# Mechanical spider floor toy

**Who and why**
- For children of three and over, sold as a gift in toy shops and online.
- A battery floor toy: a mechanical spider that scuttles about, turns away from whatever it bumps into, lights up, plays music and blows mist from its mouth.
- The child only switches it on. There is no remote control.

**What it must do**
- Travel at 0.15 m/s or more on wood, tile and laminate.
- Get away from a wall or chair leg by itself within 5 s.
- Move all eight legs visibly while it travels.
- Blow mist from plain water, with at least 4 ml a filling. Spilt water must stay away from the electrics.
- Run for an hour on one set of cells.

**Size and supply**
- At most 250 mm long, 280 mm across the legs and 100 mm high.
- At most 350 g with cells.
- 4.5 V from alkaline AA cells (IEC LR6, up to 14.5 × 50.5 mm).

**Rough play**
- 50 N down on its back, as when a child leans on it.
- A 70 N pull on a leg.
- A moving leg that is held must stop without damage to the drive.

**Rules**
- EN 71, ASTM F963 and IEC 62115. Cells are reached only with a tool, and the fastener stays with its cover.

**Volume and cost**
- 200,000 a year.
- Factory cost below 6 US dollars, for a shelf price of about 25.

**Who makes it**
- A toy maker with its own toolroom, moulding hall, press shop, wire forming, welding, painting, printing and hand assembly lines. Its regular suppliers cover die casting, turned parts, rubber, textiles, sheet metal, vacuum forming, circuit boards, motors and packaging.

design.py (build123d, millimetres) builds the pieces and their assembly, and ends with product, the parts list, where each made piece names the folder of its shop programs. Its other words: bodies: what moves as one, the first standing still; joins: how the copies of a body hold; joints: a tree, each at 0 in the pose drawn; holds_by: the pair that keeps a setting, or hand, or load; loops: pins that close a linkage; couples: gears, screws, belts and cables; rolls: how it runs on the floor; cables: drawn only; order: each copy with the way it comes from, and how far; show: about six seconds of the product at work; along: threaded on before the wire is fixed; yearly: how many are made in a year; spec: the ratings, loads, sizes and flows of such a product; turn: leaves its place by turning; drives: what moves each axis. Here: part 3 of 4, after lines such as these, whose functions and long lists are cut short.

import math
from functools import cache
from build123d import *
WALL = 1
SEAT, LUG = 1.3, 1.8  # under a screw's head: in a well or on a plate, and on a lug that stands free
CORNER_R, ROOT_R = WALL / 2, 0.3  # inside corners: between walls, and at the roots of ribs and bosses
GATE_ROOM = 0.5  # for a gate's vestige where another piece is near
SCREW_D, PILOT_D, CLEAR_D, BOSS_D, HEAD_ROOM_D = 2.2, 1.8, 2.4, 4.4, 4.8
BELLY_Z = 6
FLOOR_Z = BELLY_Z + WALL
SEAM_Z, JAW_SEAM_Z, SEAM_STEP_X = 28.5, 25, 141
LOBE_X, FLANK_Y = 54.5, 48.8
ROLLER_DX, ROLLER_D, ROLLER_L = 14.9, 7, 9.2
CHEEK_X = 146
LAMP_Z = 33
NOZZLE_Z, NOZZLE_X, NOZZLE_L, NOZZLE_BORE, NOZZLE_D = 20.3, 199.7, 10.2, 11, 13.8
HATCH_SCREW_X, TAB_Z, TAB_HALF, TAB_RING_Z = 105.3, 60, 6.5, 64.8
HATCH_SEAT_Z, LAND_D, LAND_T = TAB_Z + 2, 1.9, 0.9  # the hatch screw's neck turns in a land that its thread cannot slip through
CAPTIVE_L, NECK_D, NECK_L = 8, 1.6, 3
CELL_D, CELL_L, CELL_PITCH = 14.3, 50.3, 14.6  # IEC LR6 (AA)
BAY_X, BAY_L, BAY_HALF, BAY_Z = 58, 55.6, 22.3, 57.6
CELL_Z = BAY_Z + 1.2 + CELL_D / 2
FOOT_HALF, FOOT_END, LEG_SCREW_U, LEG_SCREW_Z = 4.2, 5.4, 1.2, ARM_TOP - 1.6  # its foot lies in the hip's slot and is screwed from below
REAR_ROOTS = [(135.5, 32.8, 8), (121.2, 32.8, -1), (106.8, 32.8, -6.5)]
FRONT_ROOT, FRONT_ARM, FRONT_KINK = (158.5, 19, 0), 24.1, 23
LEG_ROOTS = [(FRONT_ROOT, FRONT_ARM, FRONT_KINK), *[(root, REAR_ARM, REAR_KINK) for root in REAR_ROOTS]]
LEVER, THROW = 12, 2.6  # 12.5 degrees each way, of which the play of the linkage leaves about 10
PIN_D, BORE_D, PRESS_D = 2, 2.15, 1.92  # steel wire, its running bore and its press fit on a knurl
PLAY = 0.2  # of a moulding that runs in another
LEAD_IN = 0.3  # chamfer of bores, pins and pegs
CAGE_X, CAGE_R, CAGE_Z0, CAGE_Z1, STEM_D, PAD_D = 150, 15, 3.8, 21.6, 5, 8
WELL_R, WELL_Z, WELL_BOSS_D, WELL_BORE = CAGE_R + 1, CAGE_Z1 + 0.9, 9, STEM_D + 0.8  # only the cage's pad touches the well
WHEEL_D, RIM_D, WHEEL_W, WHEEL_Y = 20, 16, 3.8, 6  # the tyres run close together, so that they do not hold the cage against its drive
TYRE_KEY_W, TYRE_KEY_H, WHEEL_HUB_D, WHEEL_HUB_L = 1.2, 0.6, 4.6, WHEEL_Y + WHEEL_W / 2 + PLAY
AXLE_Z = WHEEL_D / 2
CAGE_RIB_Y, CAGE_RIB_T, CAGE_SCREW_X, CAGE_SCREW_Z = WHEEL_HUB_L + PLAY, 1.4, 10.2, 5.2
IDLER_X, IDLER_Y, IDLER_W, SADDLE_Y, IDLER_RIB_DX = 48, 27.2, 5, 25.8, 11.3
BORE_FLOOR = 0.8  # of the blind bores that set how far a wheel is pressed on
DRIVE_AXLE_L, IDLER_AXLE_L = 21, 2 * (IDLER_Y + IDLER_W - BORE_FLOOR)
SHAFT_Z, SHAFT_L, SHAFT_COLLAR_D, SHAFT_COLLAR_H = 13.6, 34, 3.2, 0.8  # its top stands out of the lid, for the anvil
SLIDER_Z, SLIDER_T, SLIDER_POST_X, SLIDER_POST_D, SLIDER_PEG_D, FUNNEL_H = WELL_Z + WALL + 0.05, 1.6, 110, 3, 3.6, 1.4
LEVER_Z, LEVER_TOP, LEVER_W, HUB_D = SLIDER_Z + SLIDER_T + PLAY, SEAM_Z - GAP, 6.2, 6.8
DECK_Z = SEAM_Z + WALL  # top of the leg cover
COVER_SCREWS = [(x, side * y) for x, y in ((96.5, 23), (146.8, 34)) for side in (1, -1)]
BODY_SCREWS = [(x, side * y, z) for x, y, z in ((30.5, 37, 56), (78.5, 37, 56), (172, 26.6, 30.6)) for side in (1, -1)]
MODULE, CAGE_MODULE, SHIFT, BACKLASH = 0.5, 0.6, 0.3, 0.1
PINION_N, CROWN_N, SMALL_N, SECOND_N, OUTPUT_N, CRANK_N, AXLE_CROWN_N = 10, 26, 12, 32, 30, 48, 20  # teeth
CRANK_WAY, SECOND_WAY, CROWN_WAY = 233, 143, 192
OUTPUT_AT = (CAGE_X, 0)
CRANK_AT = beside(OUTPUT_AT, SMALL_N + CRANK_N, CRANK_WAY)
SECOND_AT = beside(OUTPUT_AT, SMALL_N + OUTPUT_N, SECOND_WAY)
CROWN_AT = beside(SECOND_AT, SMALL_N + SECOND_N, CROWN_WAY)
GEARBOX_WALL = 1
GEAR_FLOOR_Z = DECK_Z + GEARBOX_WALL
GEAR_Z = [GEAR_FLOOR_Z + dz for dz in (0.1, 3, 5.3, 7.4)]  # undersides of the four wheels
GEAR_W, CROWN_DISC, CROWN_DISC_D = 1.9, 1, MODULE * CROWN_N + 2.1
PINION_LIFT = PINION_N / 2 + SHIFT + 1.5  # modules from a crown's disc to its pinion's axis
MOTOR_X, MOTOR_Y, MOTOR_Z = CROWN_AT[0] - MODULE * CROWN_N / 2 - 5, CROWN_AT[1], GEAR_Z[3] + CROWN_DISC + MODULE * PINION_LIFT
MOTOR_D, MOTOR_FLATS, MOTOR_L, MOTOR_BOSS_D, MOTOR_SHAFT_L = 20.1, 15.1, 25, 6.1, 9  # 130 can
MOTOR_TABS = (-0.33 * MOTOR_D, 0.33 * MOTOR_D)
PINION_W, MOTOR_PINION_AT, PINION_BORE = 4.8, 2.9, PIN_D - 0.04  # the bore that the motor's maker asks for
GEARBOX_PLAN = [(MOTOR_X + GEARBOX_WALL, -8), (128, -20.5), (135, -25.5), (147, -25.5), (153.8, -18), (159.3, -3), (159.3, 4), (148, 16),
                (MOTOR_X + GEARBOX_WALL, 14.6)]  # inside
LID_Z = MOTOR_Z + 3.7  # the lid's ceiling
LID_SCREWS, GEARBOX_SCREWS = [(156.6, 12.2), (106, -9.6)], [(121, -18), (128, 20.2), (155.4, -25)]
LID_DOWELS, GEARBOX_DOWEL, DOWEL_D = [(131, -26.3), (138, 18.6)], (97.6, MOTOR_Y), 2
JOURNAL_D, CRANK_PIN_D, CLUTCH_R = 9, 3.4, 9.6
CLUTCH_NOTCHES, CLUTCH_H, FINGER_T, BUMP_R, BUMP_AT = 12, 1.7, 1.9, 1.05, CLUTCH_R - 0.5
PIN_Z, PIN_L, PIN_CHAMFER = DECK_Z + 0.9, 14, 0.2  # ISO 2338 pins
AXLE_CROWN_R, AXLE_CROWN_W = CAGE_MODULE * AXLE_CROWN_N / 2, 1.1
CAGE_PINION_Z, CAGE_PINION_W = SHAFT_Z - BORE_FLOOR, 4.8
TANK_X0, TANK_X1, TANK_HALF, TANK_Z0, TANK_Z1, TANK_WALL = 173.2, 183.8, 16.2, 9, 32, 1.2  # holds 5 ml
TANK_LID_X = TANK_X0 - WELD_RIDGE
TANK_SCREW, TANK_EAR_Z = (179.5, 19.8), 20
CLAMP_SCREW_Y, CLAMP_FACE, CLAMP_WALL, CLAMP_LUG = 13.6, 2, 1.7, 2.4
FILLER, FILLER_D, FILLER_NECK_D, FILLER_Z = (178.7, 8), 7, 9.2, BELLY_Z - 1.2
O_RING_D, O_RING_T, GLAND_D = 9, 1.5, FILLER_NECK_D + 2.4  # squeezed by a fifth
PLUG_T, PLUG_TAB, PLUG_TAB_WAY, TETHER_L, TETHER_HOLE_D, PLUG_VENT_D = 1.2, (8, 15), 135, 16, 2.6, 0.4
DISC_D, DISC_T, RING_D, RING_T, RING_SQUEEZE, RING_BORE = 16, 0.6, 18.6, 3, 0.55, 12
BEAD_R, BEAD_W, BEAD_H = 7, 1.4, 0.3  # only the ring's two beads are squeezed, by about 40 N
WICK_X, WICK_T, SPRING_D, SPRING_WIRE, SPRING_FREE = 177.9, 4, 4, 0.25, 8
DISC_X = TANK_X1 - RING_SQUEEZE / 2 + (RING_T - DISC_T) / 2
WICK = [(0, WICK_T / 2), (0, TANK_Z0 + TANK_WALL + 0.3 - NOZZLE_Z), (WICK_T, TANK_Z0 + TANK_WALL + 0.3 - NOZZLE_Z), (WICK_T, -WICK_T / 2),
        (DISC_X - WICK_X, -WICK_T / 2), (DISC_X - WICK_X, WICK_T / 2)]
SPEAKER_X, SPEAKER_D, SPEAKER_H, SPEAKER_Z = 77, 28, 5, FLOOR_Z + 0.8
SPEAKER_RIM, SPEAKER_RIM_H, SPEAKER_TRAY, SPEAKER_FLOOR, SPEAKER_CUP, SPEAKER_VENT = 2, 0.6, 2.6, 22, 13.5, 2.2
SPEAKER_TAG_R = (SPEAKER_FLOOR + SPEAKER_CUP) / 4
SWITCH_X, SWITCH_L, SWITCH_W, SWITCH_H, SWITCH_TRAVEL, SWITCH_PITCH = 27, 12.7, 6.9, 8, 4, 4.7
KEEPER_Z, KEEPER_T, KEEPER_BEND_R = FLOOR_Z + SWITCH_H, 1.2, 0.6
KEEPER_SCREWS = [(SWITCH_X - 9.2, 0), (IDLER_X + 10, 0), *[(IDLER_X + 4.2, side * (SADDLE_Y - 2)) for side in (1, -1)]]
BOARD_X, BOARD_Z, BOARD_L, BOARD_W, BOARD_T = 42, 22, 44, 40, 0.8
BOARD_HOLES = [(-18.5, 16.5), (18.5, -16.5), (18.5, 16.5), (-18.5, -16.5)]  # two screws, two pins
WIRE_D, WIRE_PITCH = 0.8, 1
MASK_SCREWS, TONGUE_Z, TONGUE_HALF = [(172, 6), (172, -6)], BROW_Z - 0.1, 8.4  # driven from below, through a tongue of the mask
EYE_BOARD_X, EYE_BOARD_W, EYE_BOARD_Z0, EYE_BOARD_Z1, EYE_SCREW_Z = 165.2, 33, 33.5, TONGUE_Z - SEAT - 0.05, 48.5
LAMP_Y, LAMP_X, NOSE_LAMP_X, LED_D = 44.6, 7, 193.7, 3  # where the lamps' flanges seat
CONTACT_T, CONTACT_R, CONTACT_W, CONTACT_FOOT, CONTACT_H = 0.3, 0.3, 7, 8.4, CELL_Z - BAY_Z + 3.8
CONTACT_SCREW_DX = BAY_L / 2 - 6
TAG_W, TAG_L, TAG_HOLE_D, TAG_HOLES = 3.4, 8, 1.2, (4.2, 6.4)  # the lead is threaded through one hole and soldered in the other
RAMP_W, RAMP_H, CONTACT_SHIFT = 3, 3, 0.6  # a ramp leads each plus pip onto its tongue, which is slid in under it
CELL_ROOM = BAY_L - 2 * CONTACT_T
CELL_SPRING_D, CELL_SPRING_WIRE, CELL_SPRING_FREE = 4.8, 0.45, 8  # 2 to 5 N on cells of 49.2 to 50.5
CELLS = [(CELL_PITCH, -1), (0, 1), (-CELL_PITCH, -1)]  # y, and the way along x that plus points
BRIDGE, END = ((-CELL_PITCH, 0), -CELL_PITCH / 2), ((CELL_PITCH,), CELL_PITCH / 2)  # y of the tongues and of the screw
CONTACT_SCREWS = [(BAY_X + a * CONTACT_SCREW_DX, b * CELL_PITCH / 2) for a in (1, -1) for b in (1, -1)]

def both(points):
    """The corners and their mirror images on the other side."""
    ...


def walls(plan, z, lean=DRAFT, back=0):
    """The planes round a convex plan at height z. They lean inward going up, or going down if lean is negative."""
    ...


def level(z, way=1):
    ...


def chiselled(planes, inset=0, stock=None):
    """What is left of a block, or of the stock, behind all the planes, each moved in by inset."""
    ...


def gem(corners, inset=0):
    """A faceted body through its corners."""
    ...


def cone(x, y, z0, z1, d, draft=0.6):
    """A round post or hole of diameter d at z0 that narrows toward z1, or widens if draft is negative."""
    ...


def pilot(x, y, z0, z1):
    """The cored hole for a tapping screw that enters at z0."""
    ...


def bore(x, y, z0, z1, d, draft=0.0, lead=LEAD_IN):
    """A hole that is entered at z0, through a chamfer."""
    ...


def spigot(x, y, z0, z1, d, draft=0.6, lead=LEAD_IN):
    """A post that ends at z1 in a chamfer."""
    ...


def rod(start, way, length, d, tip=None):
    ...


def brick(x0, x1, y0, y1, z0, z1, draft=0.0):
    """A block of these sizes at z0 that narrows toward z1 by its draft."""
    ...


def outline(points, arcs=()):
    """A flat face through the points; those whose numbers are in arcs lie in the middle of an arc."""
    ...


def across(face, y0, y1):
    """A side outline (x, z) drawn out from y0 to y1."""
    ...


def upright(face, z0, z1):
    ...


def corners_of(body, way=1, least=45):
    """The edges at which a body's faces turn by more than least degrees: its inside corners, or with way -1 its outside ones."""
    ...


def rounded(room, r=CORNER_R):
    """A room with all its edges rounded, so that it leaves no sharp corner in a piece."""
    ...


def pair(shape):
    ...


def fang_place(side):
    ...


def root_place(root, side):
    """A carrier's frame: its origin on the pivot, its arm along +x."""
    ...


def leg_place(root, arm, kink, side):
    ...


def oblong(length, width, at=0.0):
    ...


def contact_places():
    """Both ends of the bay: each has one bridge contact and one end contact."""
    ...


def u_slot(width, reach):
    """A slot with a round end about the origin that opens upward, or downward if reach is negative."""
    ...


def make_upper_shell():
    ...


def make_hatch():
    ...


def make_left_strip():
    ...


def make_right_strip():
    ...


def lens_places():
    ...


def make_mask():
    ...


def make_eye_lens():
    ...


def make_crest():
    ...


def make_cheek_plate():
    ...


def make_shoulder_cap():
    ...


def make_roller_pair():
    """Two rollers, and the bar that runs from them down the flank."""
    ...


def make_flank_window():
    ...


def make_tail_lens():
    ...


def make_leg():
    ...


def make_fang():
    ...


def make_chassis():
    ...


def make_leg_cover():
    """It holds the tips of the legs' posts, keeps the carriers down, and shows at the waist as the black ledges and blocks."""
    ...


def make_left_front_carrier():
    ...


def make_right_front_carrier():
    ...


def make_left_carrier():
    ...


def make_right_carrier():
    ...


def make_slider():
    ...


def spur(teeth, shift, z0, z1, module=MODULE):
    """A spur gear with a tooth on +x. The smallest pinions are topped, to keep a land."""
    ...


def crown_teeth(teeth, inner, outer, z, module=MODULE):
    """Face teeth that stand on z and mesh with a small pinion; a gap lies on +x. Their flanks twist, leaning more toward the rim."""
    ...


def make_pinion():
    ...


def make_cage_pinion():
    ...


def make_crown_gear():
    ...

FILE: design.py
def make_second_gear():
    with BuildPart() as gear:
        add([spur(SMALL_N, SHIFT, GEAR_Z[1] - 0.1, GEAR_Z[2]), spur(SECOND_N, -SHIFT, GEAR_Z[2], GEAR_Z[2] + GEAR_W)])
        add(bore(0, 0, GEAR_Z[1] - 0.1, LID_Z, BORE_D), mode=Mode.SUBTRACT)
    return gear.part


def make_output_gear():
    """It stands on the shaft's collar, which keeps its end and the gate there off the gearbox's floor."""
    with BuildPart() as gear:
        add([spur(SMALL_N, SHIFT, GEAR_Z[0] + GATE_ROOM, GEAR_Z[1]), spur(OUTPUT_N, -SHIFT, GEAR_Z[1], GEAR_Z[1] + GEAR_W),
             cone(0, 0, GEAR_Z[1], GEAR_Z[2] + GEAR_W, 3.6, 0)])
        seat = GEAR_Z[0] + SHAFT_COLLAR_H  # it is pressed down to the shaft's collar
        add([cone(0, 0, GEAR_Z[0], seat, SHAFT_COLLAR_D + PLAY, 0), bore(0, 0, seat, LID_Z, PRESS_D)], mode=Mode.SUBTRACT)
    return gear.part


def make_crank_gear():
    """Hollow below; the crank's two fingers sit in notches of its rim and slip at about 35 mN m."""
    with BuildPart() as gear:
        add(spur(CRANK_N, -SHIFT, GEAR_Z[0], GEAR_Z[1] - 0.15))
        with BuildSketch(Plane.XY.offset(GEAR_Z[0])):
            Circle(CLUTCH_R)
            with PolarLocations(BUMP_AT, CLUTCH_NOTCHES):
                Circle(BUMP_R)
        extrude(amount=CLUTCH_H + 0.1, mode=Mode.SUBTRACT)
        Cylinder((JOURNAL_D + PLAY) / 2, 200, mode=Mode.SUBTRACT)
    return gear.part


def make_crank():
    """It turns anticlockwise seen from above, so the gear pulls on the fingers; pushed, they would dig in."""
    r = CLUTCH_R - 0.6
    with BuildPart() as crank:
        with BuildSketch(Plane.XY.offset(GEAR_Z[0])):
            Circle(r)
            Circle(r - FINGER_T, mode=Mode.SUBTRACT)
            with PolarLocations(0, 2):
                Polygon((0, 0), (14, 1.8), (0.5, 14), align=None, mode=Mode.SUBTRACT)
            Rectangle(3.4, 2 * r - 0.8, rotation=-2)
            with PolarLocations(BUMP_AT, 2):
                Circle(BUMP_R)
            Circle(JOURNAL_D / 2 + 1.2)
        extrude(amount=CLUTCH_H)
        foot, top = LEVER_Z + FUNNEL_H, GEAR_Z[1] + 0.6
        add([*[spigot(0, 0, GEAR_Z[0], z, JOURNAL_D, 0) for z in (foot, top)], spigot(THROW, 0, foot + 0.5, SLIDER_Z + 0.1, CRANK_PIN_D, 0, 0.5)])
        add(bore(0, 0, top, foot + SEAT, JOURNAL_D - 2.6, 0.6), mode=Mode.SUBTRACT)
    return crank.part


def gearbox_rooms(way, grow=0):
    """The rooms for the gears and the motor in the base (way -1) or the lid (way 1), which meet at the motor's axis."""
    motor = [(x, MOTOR_Y + y) for x, y in both([(MOTOR_X - MOTOR_L - 0.1, MOTOR_D / 2 + 0.15), (MOTOR_X + 0.05, MOTOR_D / 2 + 0.15)])]
    ends = (LID_Z, MOTOR_Z + MOTOR_FLATS / 2) if way > 0 else (GEAR_FLOOR_Z, GEAR_FLOOR_Z)
    return [chiselled([*walls(plan, MOTOR_Z, way * 0.6), level(z, way)], -grow) for plan, z in zip((GEARBOX_PLAN, motor), ends)]

def motor_ways():
    """Notches for the motor's two bosses and its terminals."""
    bosses = [rod((x, MOTOR_Y, MOTOR_Z), (way, 0, 0), 4, MOTOR_BOSS_D + 0.1) for x, way in ((MOTOR_X - 1, 1), (MOTOR_X - MOTOR_L + 1, -1))]
    return bosses + [brick(MOTOR_X - MOTOR_L - 3, MOTOR_X - MOTOR_L + 1, MOTOR_Y + y - 1.4, MOTOR_Y + y + 1.4, MOTOR_Z - 1.6,
                           MOTOR_Z + 1.6) for y in MOTOR_TABS]


def gearbox_half(way):
    with BuildPart() as half:
        add(gearbox_rooms(way, GEARBOX_WALL))
        split(bisect_by=Plane.XY.offset(MOTOR_Z), keep=Keep.TOP if way > 0 else Keep.BOTTOM)
        add([rounded(room) for room in gearbox_rooms(way)], mode=Mode.SUBTRACT)
        add(motor_ways(), mode=Mode.SUBTRACT)
        add(brick(MOTOR_X - 15, MOTOR_X - 6, MOTOR_Y - 7, MOTOR_Y + 7, MOTOR_Z, MOTOR_Z + way * 15), mode=Mode.SUBTRACT)  # air for the motor
    return half.part


def ear(x, y, height):
    """A lug from the gearbox's wall to a screw, from the joint up or down."""
    plan = outline(GEARBOX_PLAN).fuse(outline(oblong(MOTOR_L, MOTOR_D + 0.3, MOTOR_Y)).moved(Pos(MOTOR_X - MOTOR_L / 2, 0)))
    near, end = Compound(plan.faces()).closest_points(Vertex(x, y, 0))[0], Vector(x, y)
    way = (end - near).normalized() * BOSS_D / 2
    start, side = near + way * 0.3, Vector(-way.Y, way.X)
    lug = outline([tuple(p)[:2] for p in (start + side, start - side, end - side, end + way, end + side)], (3,))
    return Solid.extrude_taper(Plane.XY.offset(MOTOR_Z) * (lug if height > 0 else -lug), (0, 0, height), 0.6)


def make_gearbox_base():
    """A ring under it centres the upright shaft on the well's boss, and a dowel clocks it in the leg cover."""
    with BuildPart() as base:
        add(gearbox_half(-1))
        add([brick(x - 0.6, x + 0.6, MOTOR_Y - 10.4, MOTOR_Y + 10.4, GEAR_FLOOR_Z - 0.1, MOTOR_Z - MOTOR_FLATS / 2, 1)
             for x in (MOTOR_X - 4, MOTOR_X - 17)])
        add([ear(x, y, -LUG) for x, y in GEARBOX_SCREWS + LID_DOWELS] + [ear(x, y, -6.8) for x, y in LID_SCREWS])
        add([cone(*SECOND_AT, GEAR_FLOOR_Z - 0.1, GEAR_Z[1] - 0.2, 4.2), cone(*CROWN_AT, GEAR_FLOOR_Z - 0.1, GEAR_Z[2] - 0.4, 4.2)])
        add(cone(*OUTPUT_AT, DECK_Z + 0.1, LEVER_Z, WELL_BOSS_D + 2.3).cut(bore(*OUTPUT_AT, LEVER_Z, DECK_Z, WELL_BOSS_D + 0.1, 0.6, 0.4)))
        add(cone(*OUTPUT_AT, DECK_Z + 0.1, SEAM_Z + 0.1, 4.4))
        fillet(corners_of(base.part), ROOT_R)
        add([spigot(*GEARBOX_DOWEL, DECK_Z + 0.1, DECK_Z - 2.4, DOWEL_D, 0, 0.5),
             *[spigot(x, y, MOTOR_Z, MOTOR_Z + 2.4, DOWEL_D, 0, 0.5) for x, y in LID_DOWELS]])
        holes = [bore(*CRANK_AT, GEAR_FLOOR_Z, DECK_Z, JOURNAL_D + PLAY), bore(*OUTPUT_AT, GEAR_FLOOR_Z, SEAM_Z, BORE_D)]
        holes += [bore(*at, z, PIN_Z, PIN_D + 0.05) for at, z in ((SECOND_AT, GEAR_Z[1] - 0.2), (CROWN_AT, GEAR_Z[2] - 0.4))]
        holes += [pilot(x, y, MOTOR_Z, MOTOR_Z - 5.8) for x, y in LID_SCREWS] + [cone(x, y, MOTOR_Z, MOTOR_Z - LUG, CLEAR_D, 0)
            for x, y in GEARBOX_SCREWS]
        add(holes, mode=Mode.SUBTRACT)
    return base.part


def make_gearbox_lid():
    with BuildPart() as lid:
        add(gearbox_half(1))
        add([ear(x, y, LUG) for x, y in LID_SCREWS + LID_DOWELS])
        feet = [(OUTPUT_AT, GEAR_Z[2] + GEAR_W + 0.15), (SECOND_AT, GEAR_Z[2] + GEAR_W + 0.15), (CROWN_AT, GEAR_Z[3] + 2.15)]
        add([cone(*at, LID_Z + 0.1, z, BOSS_D) for at, z in feet])
        add([cone(*CRANK_AT, LID_Z + 0.1, GEAR_Z[1] + 0.75, JOURNAL_D - 0.6),
             spigot(*CRANK_AT, GEAR_Z[1] + 0.8, GEAR_Z[1] - 2, JOURNAL_D - 2.8)])
        fillet(corners_of(lid.part), ROOT_R)
        holes = [bore(*OUTPUT_AT, feet[0][1], LID_Z + GEARBOX_WALL, BORE_D, -0.6, 0.4)]  # open above, for the anvil
        holes += [bore(*at, z, LID_Z - 0.4, BORE_D + 0.03, 0.6, 0.4) for at, z in feet[1:]]
        holes += [cone(x, y, MOTOR_Z, MOTOR_Z + LUG, CLEAR_D, 0) for x, y in LID_SCREWS]
        holes += [bore(x, y, MOTOR_Z, MOTOR_Z + LUG, DOWEL_D + 0.1) for x, y in LID_DOWELS]
        add([*holes, cone(*CRANK_AT, LID_Z + GEARBOX_WALL, GEAR_Z[1] + 2, JOURNAL_D - 3.2, 0.8),
             cone(*CRANK_AT, GEAR_Z[1] + 2.1, GEAR_Z[1] - 0.8, 3.6, 1)], mode=Mode.SUBTRACT)
    return lid.part


def wire_pin(length, lead=LEAD_IN):
    with BuildPart() as pin:
        Cylinder(PIN_D / 2, length, align=(Align.CENTER, Align.CENTER, Align.MIN))
        chamfer(pin.edges().filter_by(GeomType.CIRCLE), lead)
    return pin.part


def make_upright_shaft():
    with BuildPart() as shaft:
        add(wire_pin(SHAFT_L))
        add(cone(0, 0, GEAR_Z[0] - SHAFT_Z, GEAR_Z[0] - SHAFT_Z + SHAFT_COLLAR_H, SHAFT_COLLAR_D, 0))
    return shaft.part


def make_drive_axle():
    return wire_pin(DRIVE_AXLE_L)


def make_idler_axle():
    return wire_pin(IDLER_AXLE_L)


def make_gear_pin():
    return wire_pin(PIN_L, PIN_CHAMFER)


# ======== Wheel cage and wheels
def make_cage():
    """It swivels on the upright shaft, whose drag turns it the same way as the pinion does, and carries the toy on a small pad."""
    ceiling = CAGE_Z1 - WALL
    with BuildPart() as cage:
        add(cone(0, 0, CAGE_Z0, CAGE_Z1, 2 * CAGE_R))
        add(cone(0, 0, CAGE_Z0, ceiling, 2 * (CAGE_R - WALL)), mode=Mode.SUBTRACT)
        add([cone(0, 0, CAGE_Z1, WELL_Z - 0.03, PAD_D, 0), spigot(0, 0, CAGE_Z1, SEAM_Z - 0.2, STEM_D),
             cone(0, 0, ceiling, CAGE_PINION_Z + CAGE_PINION_W + PLAY, STEM_D)])
        rib = brick(-5, 5, CAGE_RIB_Y - 0.1, CAGE_RIB_Y + CAGE_RIB_T + 0.1, ceiling + 0.1, CAGE_Z0, 0.6)
        add(pair(rib.cut(Pos(0, 0, AXLE_Z - 0.05) * across(u_slot(BORE_D, -7), 0, 20))))
        add([cone(way * CAGE_SCREW_X, 0, CAGE_SCREW_Z + SEAT, ceiling + 0.1, BOSS_D - 0.1, -0.6) for way in (1, -1)])
        add([bore(0, 0, SEAM_Z - 0.2, 0, BORE_D), *[pilot(way * CAGE_SCREW_X, 0, CAGE_SCREW_Z + SEAT, ceiling - 0.5)
            for way in (1, -1)]], mode=Mode.SUBTRACT)
    return cage.part


def cage_blister(grow=0):
    """The room under the teeth of the axle crown."""
    return rod((0, 2.1 - grow, AXLE_Z), (0, 1, 0), 2 + grow, 2 * (AXLE_CROWN_R + AXLE_CROWN_W + 0.5 + grow))


def make_cage_cover():
    """Its screw cups centre it in the cage, and two tongues close the axle's slots."""
    z0, tyre = CAGE_Z0 - WALL, WHEEL_W / 2 + 0.35
    with BuildPart() as cover:
        add(cone(0, 0, z0, CAGE_Z0, 2 * CAGE_R, 0))
        chamfer(cover.edges().group_by(Axis.Z)[0], 0.4)
        add(pair(brick(-0.98, 0.98, CAGE_RIB_Y + 0.05, CAGE_RIB_Y + CAGE_RIB_T - 0.05, CAGE_Z0, AXLE_Z - PIN_D / 2 - PLAY, 0.6)))
        add([spigot(way * CAGE_SCREW_X, 0, CAGE_Z0, CAGE_SCREW_Z + SEAT, HEAD_ROOM_D + 2.4, 2) for way in (1, -1)])
        add([hole for way in (1, -1) for hole in (cone(way * CAGE_SCREW_X, 0, z0, CAGE_SCREW_Z, HEAD_ROOM_D, 2),
            cone(way * CAGE_SCREW_X, 0, z0, 10, CLEAR_D, 0))], mode=Mode.SUBTRACT)
        add(cage_blister(WALL) & brick(-9, 9, 0, 9, 0, CAGE_Z0))
        add(cage_blister(), mode=Mode.SUBTRACT)
        add(pair(brick(-8.4, 8.4, WHEEL_Y - tyre, WHEEL_Y + tyre, 0, CAGE_Z0 + 1)), mode=Mode.SUBTRACT)
    return cover.part


def cage_wheel():
    """Its hub runs from z = 0 at the cage's rib to the middle of the axle, where it stops on the other wheel's.

    A key round the rim holds the tyre.
    """
    middle = WHEEL_HUB_L - WHEEL_Y
    z0, z1 = middle - WHEEL_W / 2, middle + WHEEL_W / 2
    with BuildPart() as wheel:
        add([cone(0, 0, z0, z1, RIM_D, 0), cone(0, 0, middle - TYRE_KEY_W / 2, middle + TYRE_KEY_W / 2, RIM_D + 2 * TYRE_KEY_H, 0)])
        add(cone(0, 0, z0, z1 - WALL, RIM_D - 2 * WALL, 2), mode=Mode.SUBTRACT)
        add([cone(0, 0, z1 - WALL, z, WHEEL_HUB_D) for z in (0, WHEEL_HUB_L)])
        add(bore(0, 0, WHEEL_HUB_L, 0, PRESS_D), mode=Mode.SUBTRACT)
    return wheel.part


def make_drive_wheel():
    return cage_wheel()


def make_axle_crown():
    """The left drive wheel, with the crown gear's teeth on its inner face."""
    with BuildPart() as wheel:
        add(cage_wheel())
        add(crown_teeth(AXLE_CROWN_N, AXLE_CROWN_R, AXLE_CROWN_R + AXLE_CROWN_W, WHEEL_HUB_L - CAGE_MODULE * PINION_LIFT - 0.01, CAGE_MODULE))
    return wheel.part


def make_tyre():
    """Crowned, so that it bears on its middle when the cage rocks. It is stretched 0.2 over its rim."""
    r, a, b = RIM_D / 2 - 0.2, WHEEL_W / 2, TYRE_KEY_W / 2
    with BuildPart() as tyre:
        with BuildSketch(Plane.XZ):
            add(outline([(r, -a), (WHEEL_D / 2 - 0.5, -a), (WHEEL_D / 2, 0), (WHEEL_D / 2 - 0.5, a), (r, a), (r, b),
                         (r + TYRE_KEY_H, b), (r + TYRE_KEY_H, -b), (r, -b)], (2,)))
        revolve(axis=Axis.Z)
    return tyre.part


def make_idler_wheel():
    with BuildPart() as wheel:
        add(cone(0, 0, 0, IDLER_W, WHEEL_D, 0))
        for z0, z1 in ((0, IDLER_W / 2 - 0.5), (IDLER_W, IDLER_W / 2 + 0.5)):
            add(cone(0, 0, z0, z1, WHEEL_D - 2.4, 2).cut(cone(0, 0, z0, z1, WHEEL_HUB_D - 0.2, -2)), mode=Mode.SUBTRACT)
        add(bore(0, 0, 0, IDLER_W - BORE_FLOOR, PRESS_D), mode=Mode.SUBTRACT)
        with BuildSketch(Plane.XZ):  # a crowned tread, so that it slides when the cage swings the toy round
            add(outline([(WHEEL_D / 2 - 0.35, 0), (WHEEL_D / 2, IDLER_W / 2), (WHEEL_D / 2 - 0.35, IDLER_W), (WHEEL_D, IDLER_W),
                         (WHEEL_D, 0)], (1,)))
        revolve(axis=Axis.Z, mode=Mode.SUBTRACT)
    return wheel.part


def make_keeper():
    """A steel pressing that holds the idler axle, the speaker and the switch down in their seats; its arm carries the abdomen on that axle."""
    t, r, rim = KEEPER_T, KEEPER_BEND_R, SPEAKER_D / 2 - 0.9
    heel, bend = t + r, KEEPER_Z - r
    edge, end = IDLER_X - t / 2 + heel, rim + t / 2 - heel  # where the tongues for the axle and the speaker leave the plate

    def tongue(tip, y0, y1):
        """It is bent down from a plate on its +x side, and its outer face lies at x = 0."""
        outer, inner = heel * math.sqrt(0.5), r * math.sqrt(0.5)
        return across(outline([(heel + 1, KEEPER_Z + t), (heel, KEEPER_Z + t), (heel - outer, bend + outer), (0, bend), (0, tip), (t, tip),
                               (t, bend), (heel - inner, bend + inner), (heel, KEEPER_Z), (heel + 1, KEEPER_Z)], (2, 7)), y0, y1)

    with BuildPart() as keeper:
        with BuildSketch(Plane.XY.offset(KEEPER_Z)):
            add(outline(both([(SWITCH_X - 12, 3), (SWITCH_X - 8, 5), (SWITCH_X + 8, 5), (edge, 4), (edge, SADDLE_Y + 0.6),
                              (IDLER_X + 7, SADDLE_Y + 0.6), (IDLER_X + 7, SADDLE_Y - 4), (IDLER_X + 5, SADDLE_Y - 7),
                              (IDLER_X + 5, 4.6), (SPEAKER_X - 4, 3), (SPEAKER_X - 2.2, end), (SPEAKER_X + 2.2, end)])))
            with Locations((SWITCH_X, 0)):
                Rectangle(SWITCH_L + 1.3, 3.4, mode=Mode.SUBTRACT)  # clear of the switch's pins
            with Locations(KEEPER_SCREWS):
                Circle(CLEAR_D / 2, mode=Mode.SUBTRACT)
        extrude(amount=KEEPER_T)
        add(pair(Pos(IDLER_X - t / 2, 0) * tongue(AXLE_Z + PIN_D / 2, SADDLE_Y - 4, SADDLE_Y + 0.6)))
        add(pair(Pos(SPEAKER_X, rim + t / 2) * Rot(0, 0, -90) * tongue(SPEAKER_Z + 1.1, -2.2, 2.2)))
    return keeper.part


# ======== Mist unit
def along_x(x0, x1, d, y=0, z=NOZZLE_Z, draft=0.0):
    return rod((x0, y, z), (x1 - x0, 0, 0), abs(x1 - x0), d, d - 2 * abs(x1 - x0) * math.tan(math.radians(draft)) if draft else None)


def tank_body(inset, x0, x1, draft=0.7):
    with BuildPart() as body:
        with BuildSketch(Plane.YZ.offset(x0)):
            with Locations((0, (TANK_Z0 + TANK_Z1) / 2)):
                RectangleRounded(2 * (TANK_HALF - inset), TANK_Z1 - TANK_Z0 - 2 * inset, 3.2 - inset)
        extrude(amount=x1 - x0, taper=draft)
    return body.part


def filler_hole():
    return bore(*FILLER, FILLER_Z, TANK_Z0 + TANK_WALL + 0.4, FILLER_D, 0.6)


def make_tank():
    with BuildPart() as tank:
        add([tank_body(0, TANK_X0, TANK_X1), spigot(*FILLER, TANK_Z0 + 0.5, FILLER_Z, FILLER_NECK_D + 0.03)])
        add(tank_body(TANK_WALL, TANK_X0, TANK_X1 - TANK_WALL), mode=Mode.SUBTRACT)
        fillet(corners_of(tank.part).filter_by_position(Axis.Z, TANK_Z0 + TANK_WALL, TANK_Z1), TANK_WALL / 2)
        add([along_x(TANK_X1 - 0.5, TANK_X1 - 6, BOSS_D, side * CLAMP_SCREW_Y, draft=0.6) for side in (1, -1)])
        add(pair(gem([(x, WICK_T / 2 + 0.1 + dy, z) for x, e in ((TANK_X1 - 0.5, 0), (WICK_X + 0.5, 0.05)) for dy in (e, 1.1 - e)
                      for z in (TANK_Z0 + 0.6, TANK_Z1 - 0.6)])))  # two ribs guide the wick and back the seal
        lug = gem([(x, y, z) for x, e in ((TANK_X0, 0), (TANK_SCREW[0] + 2.6, 0.08)) for y in (TANK_HALF - 0.6, TANK_SCREW[1] + 2.8 - e)
                   for z in (TANK_EAR_Z + e - 0.05, TANK_EAR_Z + 1.5 - e)])
        add(pair(lug.cut(upright(u_slot(CLEAR_D, 4), 0, 40).moved(Location((*TANK_SCREW, 0), (0, 0, -90))))))
        fillet(corners_of(tank.part), ROOT_R)
        add([brick(TANK_X1 - 2, TANK_X1, -WICK_T / 2 - 0.1, WICK_T / 2 + 0.1, NOZZLE_Z - WICK_T / 2 - 0.6, NOZZLE_Z + WICK_T / 2 + 0.6),
             filler_hole(),
             *[along_x(TANK_X1, TANK_X1 - 4.9, PILOT_D, side * CLAMP_SCREW_Y, draft=0.6) for side in (1, -1)]], mode=Mode.SUBTRACT)
    return tank.part


def make_tank_lid():
    """As moulded, and as it lies under the welding horn: on its ridge, which melts into the tank's rim."""
    with BuildPart() as lid:
        add(tank_body(0, TANK_LID_X - TANK_WALL, TANK_LID_X))
        add(tank_body(TANK_WALL / 2 - 0.3, TANK_LID_X, TANK_X0, 35).cut(tank_body(TANK_WALL / 2 + 0.3, TANK_LID_X, TANK_X0, -35)))
        # A lip inside the weld locates it
        add(tank_body(TANK_WALL + 0.1, TANK_LID_X, TANK_X0 + 0.7, 4).cut(tank_body(TANK_WALL + 1.1, TANK_LID_X, TANK_X0 + 2)))
        add(along_x(TANK_LID_X, TANK_LID_X + 2, SPRING_D - 2 * SPRING_WIRE - 0.2, draft=4))
    return lid.part


def make_disc_clamp():
    """An unbroken cup that stops on the tank; it bows about 0.1 under the ring. The disc's leads leave through its bore."""
    front = TANK_X1 + RING_T - RING_SQUEEZE
    with BuildPart() as clamp:
        with BuildSketch(Plane.YZ.offset(TANK_X1)):
            with Locations((0, NOZZLE_Z)):
                add(outline([(y, z) for side in (1, -1) for y, z in ((side * 6, -side * 8), (side * (CLAMP_SCREW_Y + 1.4), -side * 2.3),
                    (side * (CLAMP_SCREW_Y + 2.7), 0), (side * (CLAMP_SCREW_Y + 1.4), side * 2.3), (side * 6, side * 8))], (2, 7)))
        extrude(amount=CLAMP_LUG)
        add(along_x(TANK_X1, front + CLAMP_FACE, RING_D + 0.5 + 2 * CLAMP_WALL, draft=1))
        add([along_x(TANK_X1, front, RING_D + 0.5, draft=1), along_x(TANK_X1, front + CLAMP_FACE, NOZZLE_BORE),
             *[along_x(TANK_X1, front, CLEAR_D, side * CLAMP_SCREW_Y) for side in (1, -1)]], mode=Mode.SUBTRACT)
    return clamp.part


def make_disc_ring():
    """Half of its section, from the groove for the disc round to the rim; the other half mirrors it."""
    face, groove = RING_T / 2 - BEAD_H, DISC_T / 2
    half = [(DISC_D / 2, groove), (RING_BORE / 2, groove), (RING_BORE / 2, face), (BEAD_R - BEAD_W / 2, face), (BEAD_R, RING_T / 2),
            (BEAD_R + BEAD_W / 2, face), (RING_D / 2, face)]
    with BuildPart() as ring:
        with BuildSketch(Plane.XZ):
            add(outline(both(half), (4, 9)))
        revolve(axis=Axis.Z)
    return ring.part


def make_mist_disc():
    with BuildPart() as disc:
        add(cone(0, 0, 0, DISC_T, DISC_D, 0))
        add(cone(0, 0, 0.1, DISC_T, 8, 0), mode=Mode.SUBTRACT)
    return disc.part


def make_wick():
    with BuildPart() as wick:
        add(upright(outline(WICK), 0, WICK_T))
    return wick.part


def make_wick_spring():
    with BuildPart() as spring:
        add(cone(0, 0, 0, WICK_X - TANK_LID_X, SPRING_D, 0))
        Cylinder(SPRING_D / 2 - SPRING_WIRE, 40, mode=Mode.SUBTRACT)
    return spring.part


def make_plug():
    """Its origin is the mouth of the tank's neck. A flat tab pulls it, and a tether is buttoned into the belly.

    A pin hole lets air follow the mist, to the outside, and is too fine to drip.
    """
    r, (wide, long), tab, belly = FILLER_D / 2 + 0.25, PLUG_TAB, Rot(0, 0, PLUG_TAB_WAY), BELLY_Z - FILLER_Z
    with BuildPart() as plug:
        with BuildSketch():
            Circle(FILLER_NECK_D / 2 + 0.4)
            with Locations(tab * Pos(long / 2, 0)):
                RectangleRounded(long, wide, 3)
            with Locations((0, -TETHER_L / 2)):
                Rectangle(3, TETHER_L)
        extrude(amount=-PLUG_T)
        with BuildSketch(Plane.XZ):
            add(outline([(r - 1.5, 0), (r - 0.3, 0), (r, 0.8), (r, 3), (r - 0.7, 4), (r - 1.4, 4)]))
        revolve(axis=Axis.Z)
        add([cone(0, -TETHER_L, -PLUG_T, belly, 4.6, 0), cone(0, -TETHER_L, belly, belly + WALL, TETHER_HOLE_D + 0.2, 0),
             cone(0, -TETHER_L, belly + WALL, belly + WALL + 1.5, TETHER_HOLE_D + 1.2, 30)])
        add(cone(long - 2.5, 0, 0, 0.5, 3, 30).moved(tab))
        add(cone(0, 0, -PLUG_T, 0, PLUG_VENT_D, 0), mode=Mode.SUBTRACT)
    return plug.part


def make_filler_seal():
    with BuildPart() as seal:
        Torus((O_RING_D + O_RING_T) / 2, O_RING_T / 2)
    return seal.part


# ======== Electrics
def contact_width(tongues, screw_y):
    return min(min(tongues) - CONTACT_W / 2, screw_y - 2.5), max(tongues) + CONTACT_W / 2


def contact(tongues, screw_y, tag=False):
    """Tongues at these y that stand against the bay's end wall at x = 0, joined by a foot with a screw hole.

    A solder tag is bent down from the foot, and hangs clear of the plastic through a slot in the floor.
    """
    t, heel = CONTACT_T, CONTACT_T + CONTACT_R
    outer, inner = (heel - r * math.sqrt(0.5) for r in (heel, CONTACT_R))
    section = outline([(CONTACT_FOOT, 0), (heel, 0), (outer, outer), (0, heel), (0, CONTACT_H), (t, CONTACT_H), (t, heel), (inner, inner),
                       (heel, t), (CONTACT_FOOT, t)], (2, 7))
    with BuildPart() as strip:
        add([across(section, y - CONTACT_W / 2, y + CONTACT_W / 2) for y in tongues])
        add(brick(heel + 1, CONTACT_FOOT, *contact_width(tongues, screw_y), 0, t))
        add(cone(BAY_L / 2 - CONTACT_SCREW_DX, screw_y, 0, 1, CLEAR_D, 0), mode=Mode.SUBTRACT)
        if tag:
            r, y = CONTACT_R, tongues[0]
            bent = [(0, t), (heel - outer, t - outer), (heel, -r), (heel, -TAG_L), (r, -TAG_L), (r, -r), (heel - inner, t - inner), (0, 0)]
            add(across(outline([(CONTACT_FOOT + u, z) for u, z in bent], (1, 6)), y - TAG_W / 2, y + TAG_W / 2))
            add([rod((CONTACT_FOOT, y, -down), (1, 0, 0), 1, TAG_HOLE_D) for down in TAG_HOLES], mode=Mode.SUBTRACT)
    return strip.part


def make_bridge_contact():
    return contact(*BRIDGE)


def make_end_contact():
    return contact(*END, tag=True)


def make_cell_spring():
    with BuildPart() as spring:
        add(cone(0, 0, 0, CELL_ROOM - CELL_L, CELL_SPRING_D, 0))
        Cylinder(CELL_SPRING_D / 2 - CELL_SPRING_WIRE, 40, mode=Mode.SUBTRACT)
    return spring.part


def make_cell():
    with BuildPart() as cell:
        add(cone(0, 0, 0, CELL_L - 1.2, CELL_D, 0))
        chamfer(cell.edges().filter_by(GeomType.CIRCLE), 0.4)
        add(cone(0, 0, 1, CELL_L, 5.1, 0))
    return cell.part


def make_main_board():
    with BuildPart() as board:
        with BuildSketch():
            Rectangle(BOARD_L, BOARD_W)
            with Locations(BOARD_HOLES):
                Circle(CLEAR_D / 2, mode=Mode.SUBTRACT)
        extrude(amount=BOARD_T)
    return board.part


def make_eye_board():
    """Its origin is its screw."""
    with BuildPart() as board:
        with BuildSketch():
            with Locations((0, (EYE_BOARD_Z0 + EYE_BOARD_Z1) / 2 - EYE_SCREW_Z)):
                Rectangle(EYE_BOARD_W, EYE_BOARD_Z1 - EYE_BOARD_Z0)
            Circle(CLEAR_D / 2, mode=Mode.SUBTRACT)
        extrude(amount=BOARD_T)
    return board.part


def make_lamp():
    with BuildPart() as lamp:
        add(cone(0, 0, 1, 5.16, LED_D, 0))
        fillet(lamp.edges().group_by(Axis.Z)[-1], 1.45)
        add([cone(0, 0, 0, 1, 3.8, 0), *[brick(x - 0.25, x + 0.25, -0.25, 0.25, 0, -4) for x in (-1.25, 1.25)]])
    return lamp.part


def make_motor():
    with BuildPart() as motor:
        for less, z0, z1 in ((0, 0, 5 - MOTOR_L), (1, 5 - MOTOR_L, -MOTOR_L)):  # can and end cap
            add(cone(0, 0, z0, z1, MOTOR_D - less, 0) & brick(-20, 20, -(MOTOR_FLATS - less) / 2, (MOTOR_FLATS - less) / 2, 1, -40))
        fillet(motor.faces().sort_by(Axis.Z)[-1].edges(), 0.9)
        add([cone(0, 0, 0, 1.6, MOTOR_BOSS_D, 0), cone(0, 0, -MOTOR_L, -MOTOR_L - 1.5, MOTOR_BOSS_D, 0),
             *[brick(x - 0.2, x + 0.2, -1, 1, -MOTOR_L, -MOTOR_L - 3) for x in MOTOR_TABS]])
        add(cone(0, 0, -2.6, 2, PIN_D + 0.04, 0), mode=Mode.SUBTRACT)
    return motor.part


def make_motor_shaft():
    with BuildPart() as shaft:
        add(cone(0, 0, -2.5, MOTOR_SHAFT_L, PIN_D, 0))
        chamfer(shaft.edges().group_by(Axis.Z)[-1], 0.2)
    return shaft.part


def make_speaker_basket():
    """The speaker's rim lies on z = 0 and its magnet points to -z."""
    a, b, g = SPEAKER_D / 2 - SPEAKER_RIM - 0.8, SPEAKER_FLOOR / 2, -SPEAKER_RIM_H
    with BuildPart() as basket:
        with BuildSketch(Plane.XZ):
            with BuildLine():
                Polyline((0, -SPEAKER_TRAY), (b, -SPEAKER_TRAY), (a, g), (SPEAKER_D / 2, g), (SPEAKER_D / 2, g - 0.5), (a + 0.5, g - 0.5),
                         (b + 0.4, -SPEAKER_TRAY - 0.5), (0, -SPEAKER_TRAY - 0.5), close=True)
            make_face()
        revolve(axis=Axis.Z)
        with PolarLocations((SPEAKER_CUP + SPEAKER_FLOOR) / 4, 6):
            Cylinder(SPEAKER_VENT / 2, 100, mode=Mode.SUBTRACT)
        with Locations((0, 0, -SPEAKER_H)):
            Cylinder(SPEAKER_CUP / 2, SPEAKER_H - SPEAKER_TRAY, align=(Align.CENTER, Align.CENTER, Align.MIN))
        fillet(basket.edges().group_by(Axis.Z)[0], 0.5)
    return basket.part


def make_speaker_cone():
    a, g, c = SPEAKER_D / 2 - SPEAKER_RIM, -SPEAKER_RIM_H, SPEAKER_CUP * 0.36
    roll, low = 0.07 * SPEAKER_D, -SPEAKER_TRAY + 0.6
    with BuildPart() as membrane:
        with BuildSketch(Plane.XZ):
            with BuildLine():
                for up in (0, 0.25):
                    Line((a - 0.02, g + up), (a - 0.8, g + up))
                    ThreePointArc((a - 0.8, g + up), (a - 0.8 - roll / 2, g + up + 0.1 * roll), (a - 0.8 - roll, g + up))
                    Line((a - 0.8 - roll, g + up), (c, low + up))
                    ThreePointArc((c, low + up), (c / 2, low + up + 0.19 * c), (0, low + up + 0.25 * c))
                Line((a - 0.02, g), (a - 0.02, g + 0.25))
                Line((0, low + 0.25 * c), (0, low + 0.25 * c + 0.25))
            make_face()
        revolve(axis=Axis.Z)
    return membrane.part


def make_speaker_gasket():
    with BuildPart() as gasket:
        Cylinder(SPEAKER_D / 2, SPEAKER_RIM_H, align=(Align.CENTER, Align.CENTER, Align.MAX))
        Cylinder(SPEAKER_D / 2 - SPEAKER_RIM, SPEAKER_RIM_H, align=(Align.CENTER, Align.CENTER, Align.MAX), mode=Mode.SUBTRACT)
    return gasket.part


def make_speaker_terminals():
    wide = (SPEAKER_FLOOR - SPEAKER_CUP) / 2 - 0.6
    with BuildPart() as terminals:
        with Locations((0, -SPEAKER_TAG_R, -SPEAKER_TRAY - 0.5)):
            Box(SPEAKER_CUP * 0.38, wide, 0.6, align=(Align.CENTER, Align.CENTER, Align.MAX))
        with Locations([(way * SPEAKER_CUP * 0.1, -SPEAKER_TAG_R, -SPEAKER_TRAY - 1.1) for way in (1, -1)]):
            Cylinder(SPEAKER_CUP * 0.08, 0.2, align=(Align.CENTER, Align.CENTER, Align.MAX))
    return terminals.part


def make_switch_body():
    """Its pins point to -z from z = 0."""
    with BuildPart() as body:
        with Locations((0, 0, SWITCH_H / 2)):
            Box(SWITCH_L - 0.4, SWITCH_W - 0.4, SWITCH_H)
            with Locations((0, 0, 0.4)):
                Box(SWITCH_L, SWITCH_W, SWITCH_H - 0.8)
            with Locations((0, 0, SWITCH_H / 2)):
                Box(2 * SWITCH_TRAVEL + 0.2, 3.2, 2, mode=Mode.SUBTRACT)
        with Locations([(k * SWITCH_PITCH, 0, -1.2) for k in (-1, 0, 1)]):
            Box(1.2, 0.4, 4)
    return body.part


def make_switch_lever():
    with BuildPart() as lever:
        with Locations((-SWITCH_TRAVEL / 2, 0, SWITCH_H - 0.95)):
            Box(SWITCH_TRAVEL, 3, 4.95, align=(Align.CENTER, Align.CENTER, Align.MIN))
    return lever.part


def make_screw(length=6.5):
    with BuildPart() as screw:
        with BuildSketch(Plane.XZ):
            add(outline([(0, -length), (0.2, -length), (SCREW_D / 2, 1.76 - length), (SCREW_D / 2, 0), (2.1, 0), (2.1, 1),
                         (1.4, 1.83), (0, 1.83)]))
        revolve(axis=Axis.Z)
        add([brick(-a, a, -b, b, 1.9, 0.9, 8) for a, b in ((1.2, 0.3), (0.3, 1.2))], mode=Mode.SUBTRACT)
    return screw.part


def make_hatch_screw():
    with BuildPart() as screw:
        add(make_screw(CAPTIVE_L))
        add(cone(0, 0, 0, -NECK_L, SCREW_D + 1, 0).cut(cone(0, 0, 0, -NECK_L, NECK_D, 0)), mode=Mode.SUBTRACT)
    return screw.part


# ======== Assembly
SIDES, ENDS = (1, -1), (0, 180)
CRANK_ANGLE = 90  # mid-stroke


def meshed(angle, teeth, way, other):
    """How a gear of other teeth stands that lies in the direction way from one that stands at angle."""
    return way + 180 + 180 / other - (angle - way) * teeth / other


OUTPUT_ANGLE = meshed(CRANK_ANGLE, CRANK_N, CRANK_WAY + 180, SMALL_N)
SECOND_ANGLE = meshed(OUTPUT_ANGLE, OUTPUT_N, SECOND_WAY, SMALL_N)
CROWN_ANGLE = meshed(SECOND_ANGLE, SECOND_N, CROWN_WAY, SMALL_N)


def spun(at, angle, z=0):
    return Location((*at, z), (0, 0, angle))


def aimed(at, way, x_dir=None):
    """A place whose z axis points this way."""
    return Plane(at, x_dir=x_dir, z_dir=way).location


def driven(at, way):
    """The place of a screw whose head bears on at and that is driven this way."""
    return aimed(at, -Vector(way))


UP, DOWN, AHEAD, BACK = (0, 0, 1), (0, 0, -1), (1, 0, 0), (-1, 0, 0)
LAMP_AT_Z = SEAM_Z - 1.5
LAMPS = [((NOSE_LAMP_X - 1, 0, LAMP_Z), AHEAD), *[((LOBE_X, side * (LAMP_Y - 1), LAMP_AT_Z), (0, side, 0)) for side in SIDES],
         ((LAMP_X + 1, 0, LAMP_AT_Z), BACK)]

if __name__ == "__main__":
    motor_place = aimed((MOTOR_X, MOTOR_Y, MOTOR_Z), AHEAD, (0, 1, 0))
    speaker_place, switch_place = aimed((SPEAKER_X, 0, SPEAKER_Z), DOWN, (0, -1, 0)), aimed((SWITCH_X, 0, KEEPER_Z), DOWN, BACK)
    leg, fang, pinion, screw, lamp, cell = make_leg(), make_fang(), make_pinion(), make_screw(), make_lamp(), make_cell()
    short_screw, cell_spring = make_screw(4.5), make_cell_spring()
    lens, cheek, cap, rollers, window = make_eye_lens(), make_cheek_plate(), make_shoulder_cap(), make_roller_pair(), make_flank_window()

    left_carrier, right_carrier, gear_pin = make_left_carrier(), make_right_carrier(), make_gear_pin()
    tyre, idler, bridge, end = make_tyre(), make_idler_wheel(), make_bridge_contact(), make_end_contact()
    assembly = Compound(children=[
        Location() * make_chassis(),  # Chassis-1
        Location() * make_upper_shell(),  # Upper shell-1
        Location() * make_hatch(),  # Hatch-1
        Location() * make_left_strip(),  # Left strip-1
        Location() * make_right_strip(),  # Right strip-1
        Location() * make_mask(),  # Mask-1
        Location() * make_crest(),  # Crest-1
        *[place * lens for place in lens_places()],  # Eye lens
        *[spun((CHEEK_X, 0), turn) * cheek for turn in ENDS],  # Cheek plate
        *[spun((LOBE_X, 0), turn) * cap for turn in ENDS],  # Shoulder cap
        *[spun((LOBE_X + way * ROLLER_DX, 0), turn) * rollers for turn in ENDS for way in SIDES],  # Roller pair
        *[spun((LOBE_X, 0), turn) * window for turn in ENDS],  # Flank window
        spun((0, 0), 90) * make_tail_lens(),  # Tail lens-1
        *[leg_place(*root, side) * leg for side in SIDES for root in LEG_ROOTS],  # Leg
        *[fang_place(side) * fang for side in SIDES],  # Fang
        Location() * make_leg_cover(),  # Leg cover-1
        Location() * make_slider(),  # Slider-1
        root_place(FRONT_ROOT, 1) * make_left_front_carrier(),  # Left front carrier-1
        root_place(FRONT_ROOT, -1) * make_right_front_carrier(),  # Right front carrier-1
        *[root_place(root, 1) * left_carrier for root in REAR_ROOTS],  # Left carrier
        *[root_place(root, -1) * right_carrier for root in REAR_ROOTS],  # Right carrier
        Location() * make_gearbox_base(),  # Gearbox base-1
        Location() * make_gearbox_lid(),  # Gearbox lid-1
        motor_place * make_motor(),  # Motor-1
        motor_place * make_motor_shaft(),  # Motor shaft-1
        motor_place * spun((0, 0), -90 - CROWN_ANGLE * CROWN_N / PINION_N, MOTOR_PINION_AT) * pinion,  # Pinion-1
        spun(OUTPUT_AT, 90, CAGE_PINION_Z) * make_cage_pinion(),  # Cage pinion-1
        spun(CROWN_AT, CROWN_ANGLE) * make_crown_gear(),  # Crown gear-1
        spun(SECOND_AT, SECOND_ANGLE) * make_second_gear(),  # Second gear-1
        spun(OUTPUT_AT, OUTPUT_ANGLE) * make_output_gear(),  # Output gear-1
        spun(CRANK_AT, CRANK_ANGLE) * make_crank_gear(),  # Crank gear-1
        spun(CRANK_AT, CRANK_ANGLE) * make_crank(),  # Crank-1
        *[Pos(*at, PIN_Z) * gear_pin for at in (SECOND_AT, CROWN_AT)],  # Gear pin
        Pos(*OUTPUT_AT, SHAFT_Z) * make_upright_shaft(),  # Upright shaft-1
        Pos(CAGE_X, 0) * make_cage(),  # Cage-1
        Pos(CAGE_X, 0) * make_cage_cover(),  # Cage cover-1
        aimed((CAGE_X, -DRIVE_AXLE_L / 2, AXLE_Z), (0, 1, 0)) * make_drive_axle(),  # Drive axle-1
        aimed((CAGE_X, WHEEL_HUB_L, AXLE_Z), (0, -1, 0), UP) * make_axle_crown(),  # Axle crown-1
        aimed((CAGE_X, -WHEEL_HUB_L, AXLE_Z), (0, 1, 0)) * make_drive_wheel(),  # Drive wheel-1
        *[aimed((CAGE_X, side * WHEEL_Y, AXLE_Z), (0, side, 0)) * tyre for side in SIDES],  # Tyre
        aimed((IDLER_X, -IDLER_AXLE_L / 2, AXLE_Z), (0, 1, 0)) * make_idler_axle(),  # Idler axle-1
        *[aimed((IDLER_X, side * IDLER_Y, AXLE_Z), (0, side, 0)) * idler for side in SIDES],  # Idler wheel
        Location() * make_keeper(),  # Keeper-1
        Location() * make_tank(),  # Tank-1
        Location() * make_tank_lid(),  # Tank lid-1
        Location() * make_disc_clamp(),  # Disc clamp-1
        aimed((DISC_X + DISC_T / 2, 0, NOZZLE_Z), AHEAD, UP) * make_disc_ring(),  # Disc ring-1
        aimed((DISC_X, 0, NOZZLE_Z), AHEAD) * make_mist_disc(),  # Mist disc-1
        aimed((WICK_X, WICK_T / 2, NOZZLE_Z), (0, -1, 0), AHEAD) * make_wick(),  # Wick-1
        aimed((TANK_LID_X, 0, NOZZLE_Z), AHEAD) * make_wick_spring(),  # Wick spring-1
        Pos(*FILLER, FLOOR_Z + O_RING_T / 2) * make_filler_seal(),  # Filler seal-1
        Pos(*FILLER, FILLER_Z) * make_plug(),  # Plug-1
        *[place * bridge for place in contact_places()],  # Bridge contact
        *[place * end for place in contact_places()],  # End contact
        *[aimed((BAY_X - way * CELL_ROOM / 2, y, CELL_Z), (way, 0, 0)) * cell_spring for y, way in CELLS],  # Cell spring
        *[aimed((BAY_X + way * (CELL_ROOM / 2 - CELL_L), y, CELL_Z), (way, 0, 0)) * cell for y, way in CELLS],  # Cell
        Pos(BOARD_X, 0, BOARD_Z) * make_main_board(),  # Main board-1
        aimed((EYE_BOARD_X, 0, EYE_SCREW_Z), AHEAD, (0, 1, 0)) * make_eye_board(),  # Eye board-1
        *[aimed(at, way, (0, 1, 0) if way[0] else AHEAD) * lamp for at, way in LAMPS],  # Lamp
        speaker_place * make_speaker_basket(),  # Speaker basket-1
        speaker_place * make_speaker_cone(),  # Speaker cone-1
        speaker_place * make_speaker_gasket(),  # Speaker gasket-1
        speaker_place * make_speaker_terminals(),  # Speaker terminals-1
        switch_place * make_switch_body(),  # Switch body-1
        switch_place * make_switch_lever(),  # Switch lever-1
        *[driven((x, y, z - SEAT), UP) * screw for x, y, z in BODY_SCREWS],  # Body screw
        *[leg_place(*root, side) * driven((LEG_SCREW_U, 0, LEG_SCREW_Z), UP) * screw for side in SIDES for root in LEG_ROOTS],  # Leg screw
        *[driven((x, y, DECK_Z), DOWN) * screw for x, y in COVER_SCREWS],  # Cover screw
        *[driven((x, y, MOTOR_Z), DOWN) * screw for x, y in GEARBOX_SCREWS],  # Gearbox screw
        *[driven((x, y, MOTOR_Z + LUG), DOWN) * screw for x, y in LID_SCREWS],  # Lid screw
        *[driven((x, y, KEEPER_Z + KEEPER_T), DOWN) * screw for x, y in KEEPER_SCREWS],  # Keeper screw
        *[driven((BOARD_X + x, y, BOARD_Z + BOARD_T), DOWN) * screw for x, y in BOARD_HOLES[:2]],  # Board screw
        *[driven((TANK_SCREW[0], side * TANK_SCREW[1], TANK_EAR_Z + 1.45), DOWN) * screw for side in SIDES],  # Tank screw
        *[driven((TANK_X1 + CLAMP_LUG, side * CLAMP_SCREW_Y, NOZZLE_Z), BACK) * screw for side in SIDES],  # Clamp screw
        *[driven((CAGE_X + way * CAGE_SCREW_X, 0, CAGE_SCREW_Z), UP) * screw for way in SIDES],  # Cage screw
        driven((EYE_BOARD_X, 0, EYE_SCREW_Z), AHEAD) * screw,  # Eye board screw-1
        *[driven((x, y, TONGUE_Z - SEAT), UP) * screw for x, y in MASK_SCREWS],  # Mask screw
        *[driven((x, y, BAY_Z + CONTACT_T), DOWN) * short_screw for x, y in CONTACT_SCREWS],  # Contact screw
        driven((HATCH_SCREW_X, 0, HATCH_SEAT_Z), DOWN) * make_hatch_screw(),  # Hatch screw-1
    ])

RED, BLACK, WHITE = "#d41a14 plastic", "#1c1c1e plastic", "white plastic"
MOULDINGS = [
    ("ABS", RED, ["Upper shell", "Hatch"]),
    ("ABS", BLACK, ["Chassis", "Left strip", "Right strip", "Mask", "Crest", "Cheek plate", "Shoulder cap", "Roller pair", "Leg cover",
                    "Gearbox base", "Gearbox lid"]),
    ("ABS", WHITE, ["Tank", "Tank lid", "Disc clamp"]),
    ("PS", "clear", ["Eye lens", "Flank window", "Tail lens"]),
    ("PP", BLACK, ["Leg", "Fang", "Drive wheel", "Idler wheel"]),
    ("acetal (POM)", BLACK, ["Left front carrier", "Right front carrier", "Left carrier", "Right carrier"]),
    ("acetal (POM)", WHITE, ["Pinion", "Second gear", "Crank gear", "Crank", "Axle crown"]),
    ("PA6", WHITE, ["Crown gear", "Output gear", "Cage pinion", "Slider"]),
    ("PA6", BLACK, ["Cage", "Cage cover"]),
    ("TPE", "black rubber", ["Tyre"]),
    ("silicone", "white rubber", ["Disc ring"]),
    ("silicone", "black rubber", ["Plug"]),
]
OTHER_MADE = [
    ("cold-heading steel C10C", "nickel", ["Upright shaft", "Drive axle", "Idler axle"]),
    ("steel DC01", "nickel", ["Bridge contact", "End contact", "Keeper"]),
    ("spring steel", "nickel", ["Cell spring"]),
    ("stainless steel 304", "stainless steel", ["Wick spring"]),
    ("felt", "white", ["Wick"]),
    ("FR4", "green", ["Main board", "Eye board"]),
]
SCREWS = {"Body screw": 6, "Cover screw": 4, "Gearbox screw": 3, "Lid screw": 2, "Keeper screw": 4, "Board screw": 2, "Tank screw": 2,
          "Clamp screw": 2, "Cage screw": 2, "Mask screw": 2, "Eye board screw": 1, "Contact screw": 4, "Leg screw": 8}
MOTOR = "small brushed DC motor 130, 6 V, 12500 rpm"
SWITCH = "slide switch SPDT, 12.7 x 6.9, 4 mm travel, lever 4"
SPEAKER = "small loudspeaker 28 x 5, 8 ohm, 0.5 W"
PIECES = {
    **{name: {"folder": name.lower().replace(" ", "_"), "material": material, "finish": finish}
       for material, finish, names in MOULDINGS + OTHER_MADE for name in names},
    **{name: {"bought": "TAPPING 2.2x4.5" if name == "Contact screw" else "TAPPING 2.2x6.5"} for name in SCREWS},
    "Hatch screw": {"bought": "captive tapping screw for battery doors, 2.2 x 8, neck 1.6 x 3", "material": "steel", "finish": "zinc steel",
                    "grams": 0.3, "threads": [{"male": True, "d": SCREW_D, "pitch": -0.8, "from": [0, 0, -NECK_L], "to": [0, 0, -CAPTIVE_L]}]},
    "Filler seal": {"bought": "ORING 9x1.5"},
    "Gear pin": {"bought": "ISO2338 2x14"},
    "Cell": {"bought": "CELL AA", "grams": 23},
    "Lamp": {"bought": "LED 3", "finish": "clear"},
    "Motor": {"bought": MOTOR, "material": "steel", "finish": "zinc steel", "grams": 16.6},
    "Motor shaft": {"bought": MOTOR, "material": "steel", "finish": "steel", "grams": 0.27},
    "Switch body": {"bought": SWITCH, "material": "zinc steel", "finish": "zinc steel", "grams": 1.54},
    "Switch lever": {"bought": SWITCH, "material": "pom", "finish": "black plastic", "grams": 0.3},
    "Speaker basket": {"bought": SPEAKER, "material": "zinc steel", "finish": "zinc steel", "grams": 5.2},
    "Speaker cone": {"bought": SPEAKER, "material": "paper or polyester film", "finish": "black", "grams": 0.16, "flexible": True},
    "Speaker gasket": {"bought": SPEAKER, "material": "grey board", "finish": "grey", "grams": 0.08},
    "Speaker terminals": {"bought": SPEAKER, "material": "epoxy board with solder pads", "finish": "green", "grams": 0.03},
    "Mist disc": {"bought": "piezo mesh atomiser disc 16 mm, 110 kHz, 1.5 W", "material": "stainless steel",
                  "finish": "stainless steel", "grams": 0.5},
}


def copies(name, count):
    return [f"{name}-{k + 1}" for k in range(count)]


def put(names, way=UP, travel=70):
    return {"put": names.split(", ") if isinstance(names, str) else names, "from": way, "travel": travel}


def screws(name, way=UP, travel=70):
    return put(copies(name, SCREWS[name]), way, travel)


def slid_in(contact_copy, way):
    """A contact is lowered into the bay and slid back against its end wall."""
    return {"put": [contact_copy], "path": [(way * CONTACT_SHIFT, 0, 0), (0, 0, 35)]}


def lit(group, glass, lamp_copy, way):
    """A lamp is cemented into its glass, and both drop into the chassis."""
    return {"group": group, "steps": [put(glass), put(lamp_copy, way, 10)]}, put("@" + group)


def hinge(name, at, axis=UP, on="frame", **more):
    return {"name": name, "type": "hinge", "on": on, "moves": name, "at": at, "axis": axis, **more}


def geared(follows, drive, ratio, *between):
    return {"follows": follows, "drive": drive, "ratio": ratio, "between": between}


# name, root, side, leg and carrier of each leg
LEGS = [(f"{hand} leg {k + 1}", root, side, f"Leg-{4 * s + k + 1}",
         f"{hand.title()} carrier-{k}" if k else f"{hand.title()} front carrier-1")
        for s, (hand, side) in enumerate((("left", 1), ("right", -1))) for k, (root, arm, kink) in enumerate(LEG_ROOTS)]
SWING = math.degrees(math.asin(THROW / LEVER))
TRIM = ["Crest-1", *copies("Shoulder cap", 2), *copies("Roller pair", 4)]
SPRUNG = list(zip(copies("Cell spring", 3), ("Bridge contact-2", "Bridge contact-1", "End contact-2")))
LEFT, RIGHT = (0, 1, 0), (0, -1, 0)


def wire(points, colour):
    points = [Vector(p) for p in points]
    runs = [(b - a).normalized() for a, b in zip(points, points[1:])]
    ways = [(before + after).normalized() for before, after in zip([runs[0], *runs], [*runs, runs[-1]])]
    return {"d": WIRE_D, "finish": f"{colour} plastic", "through": [["frame", tuple(p), tuple(way)] for p, way in zip(points, ways)]}
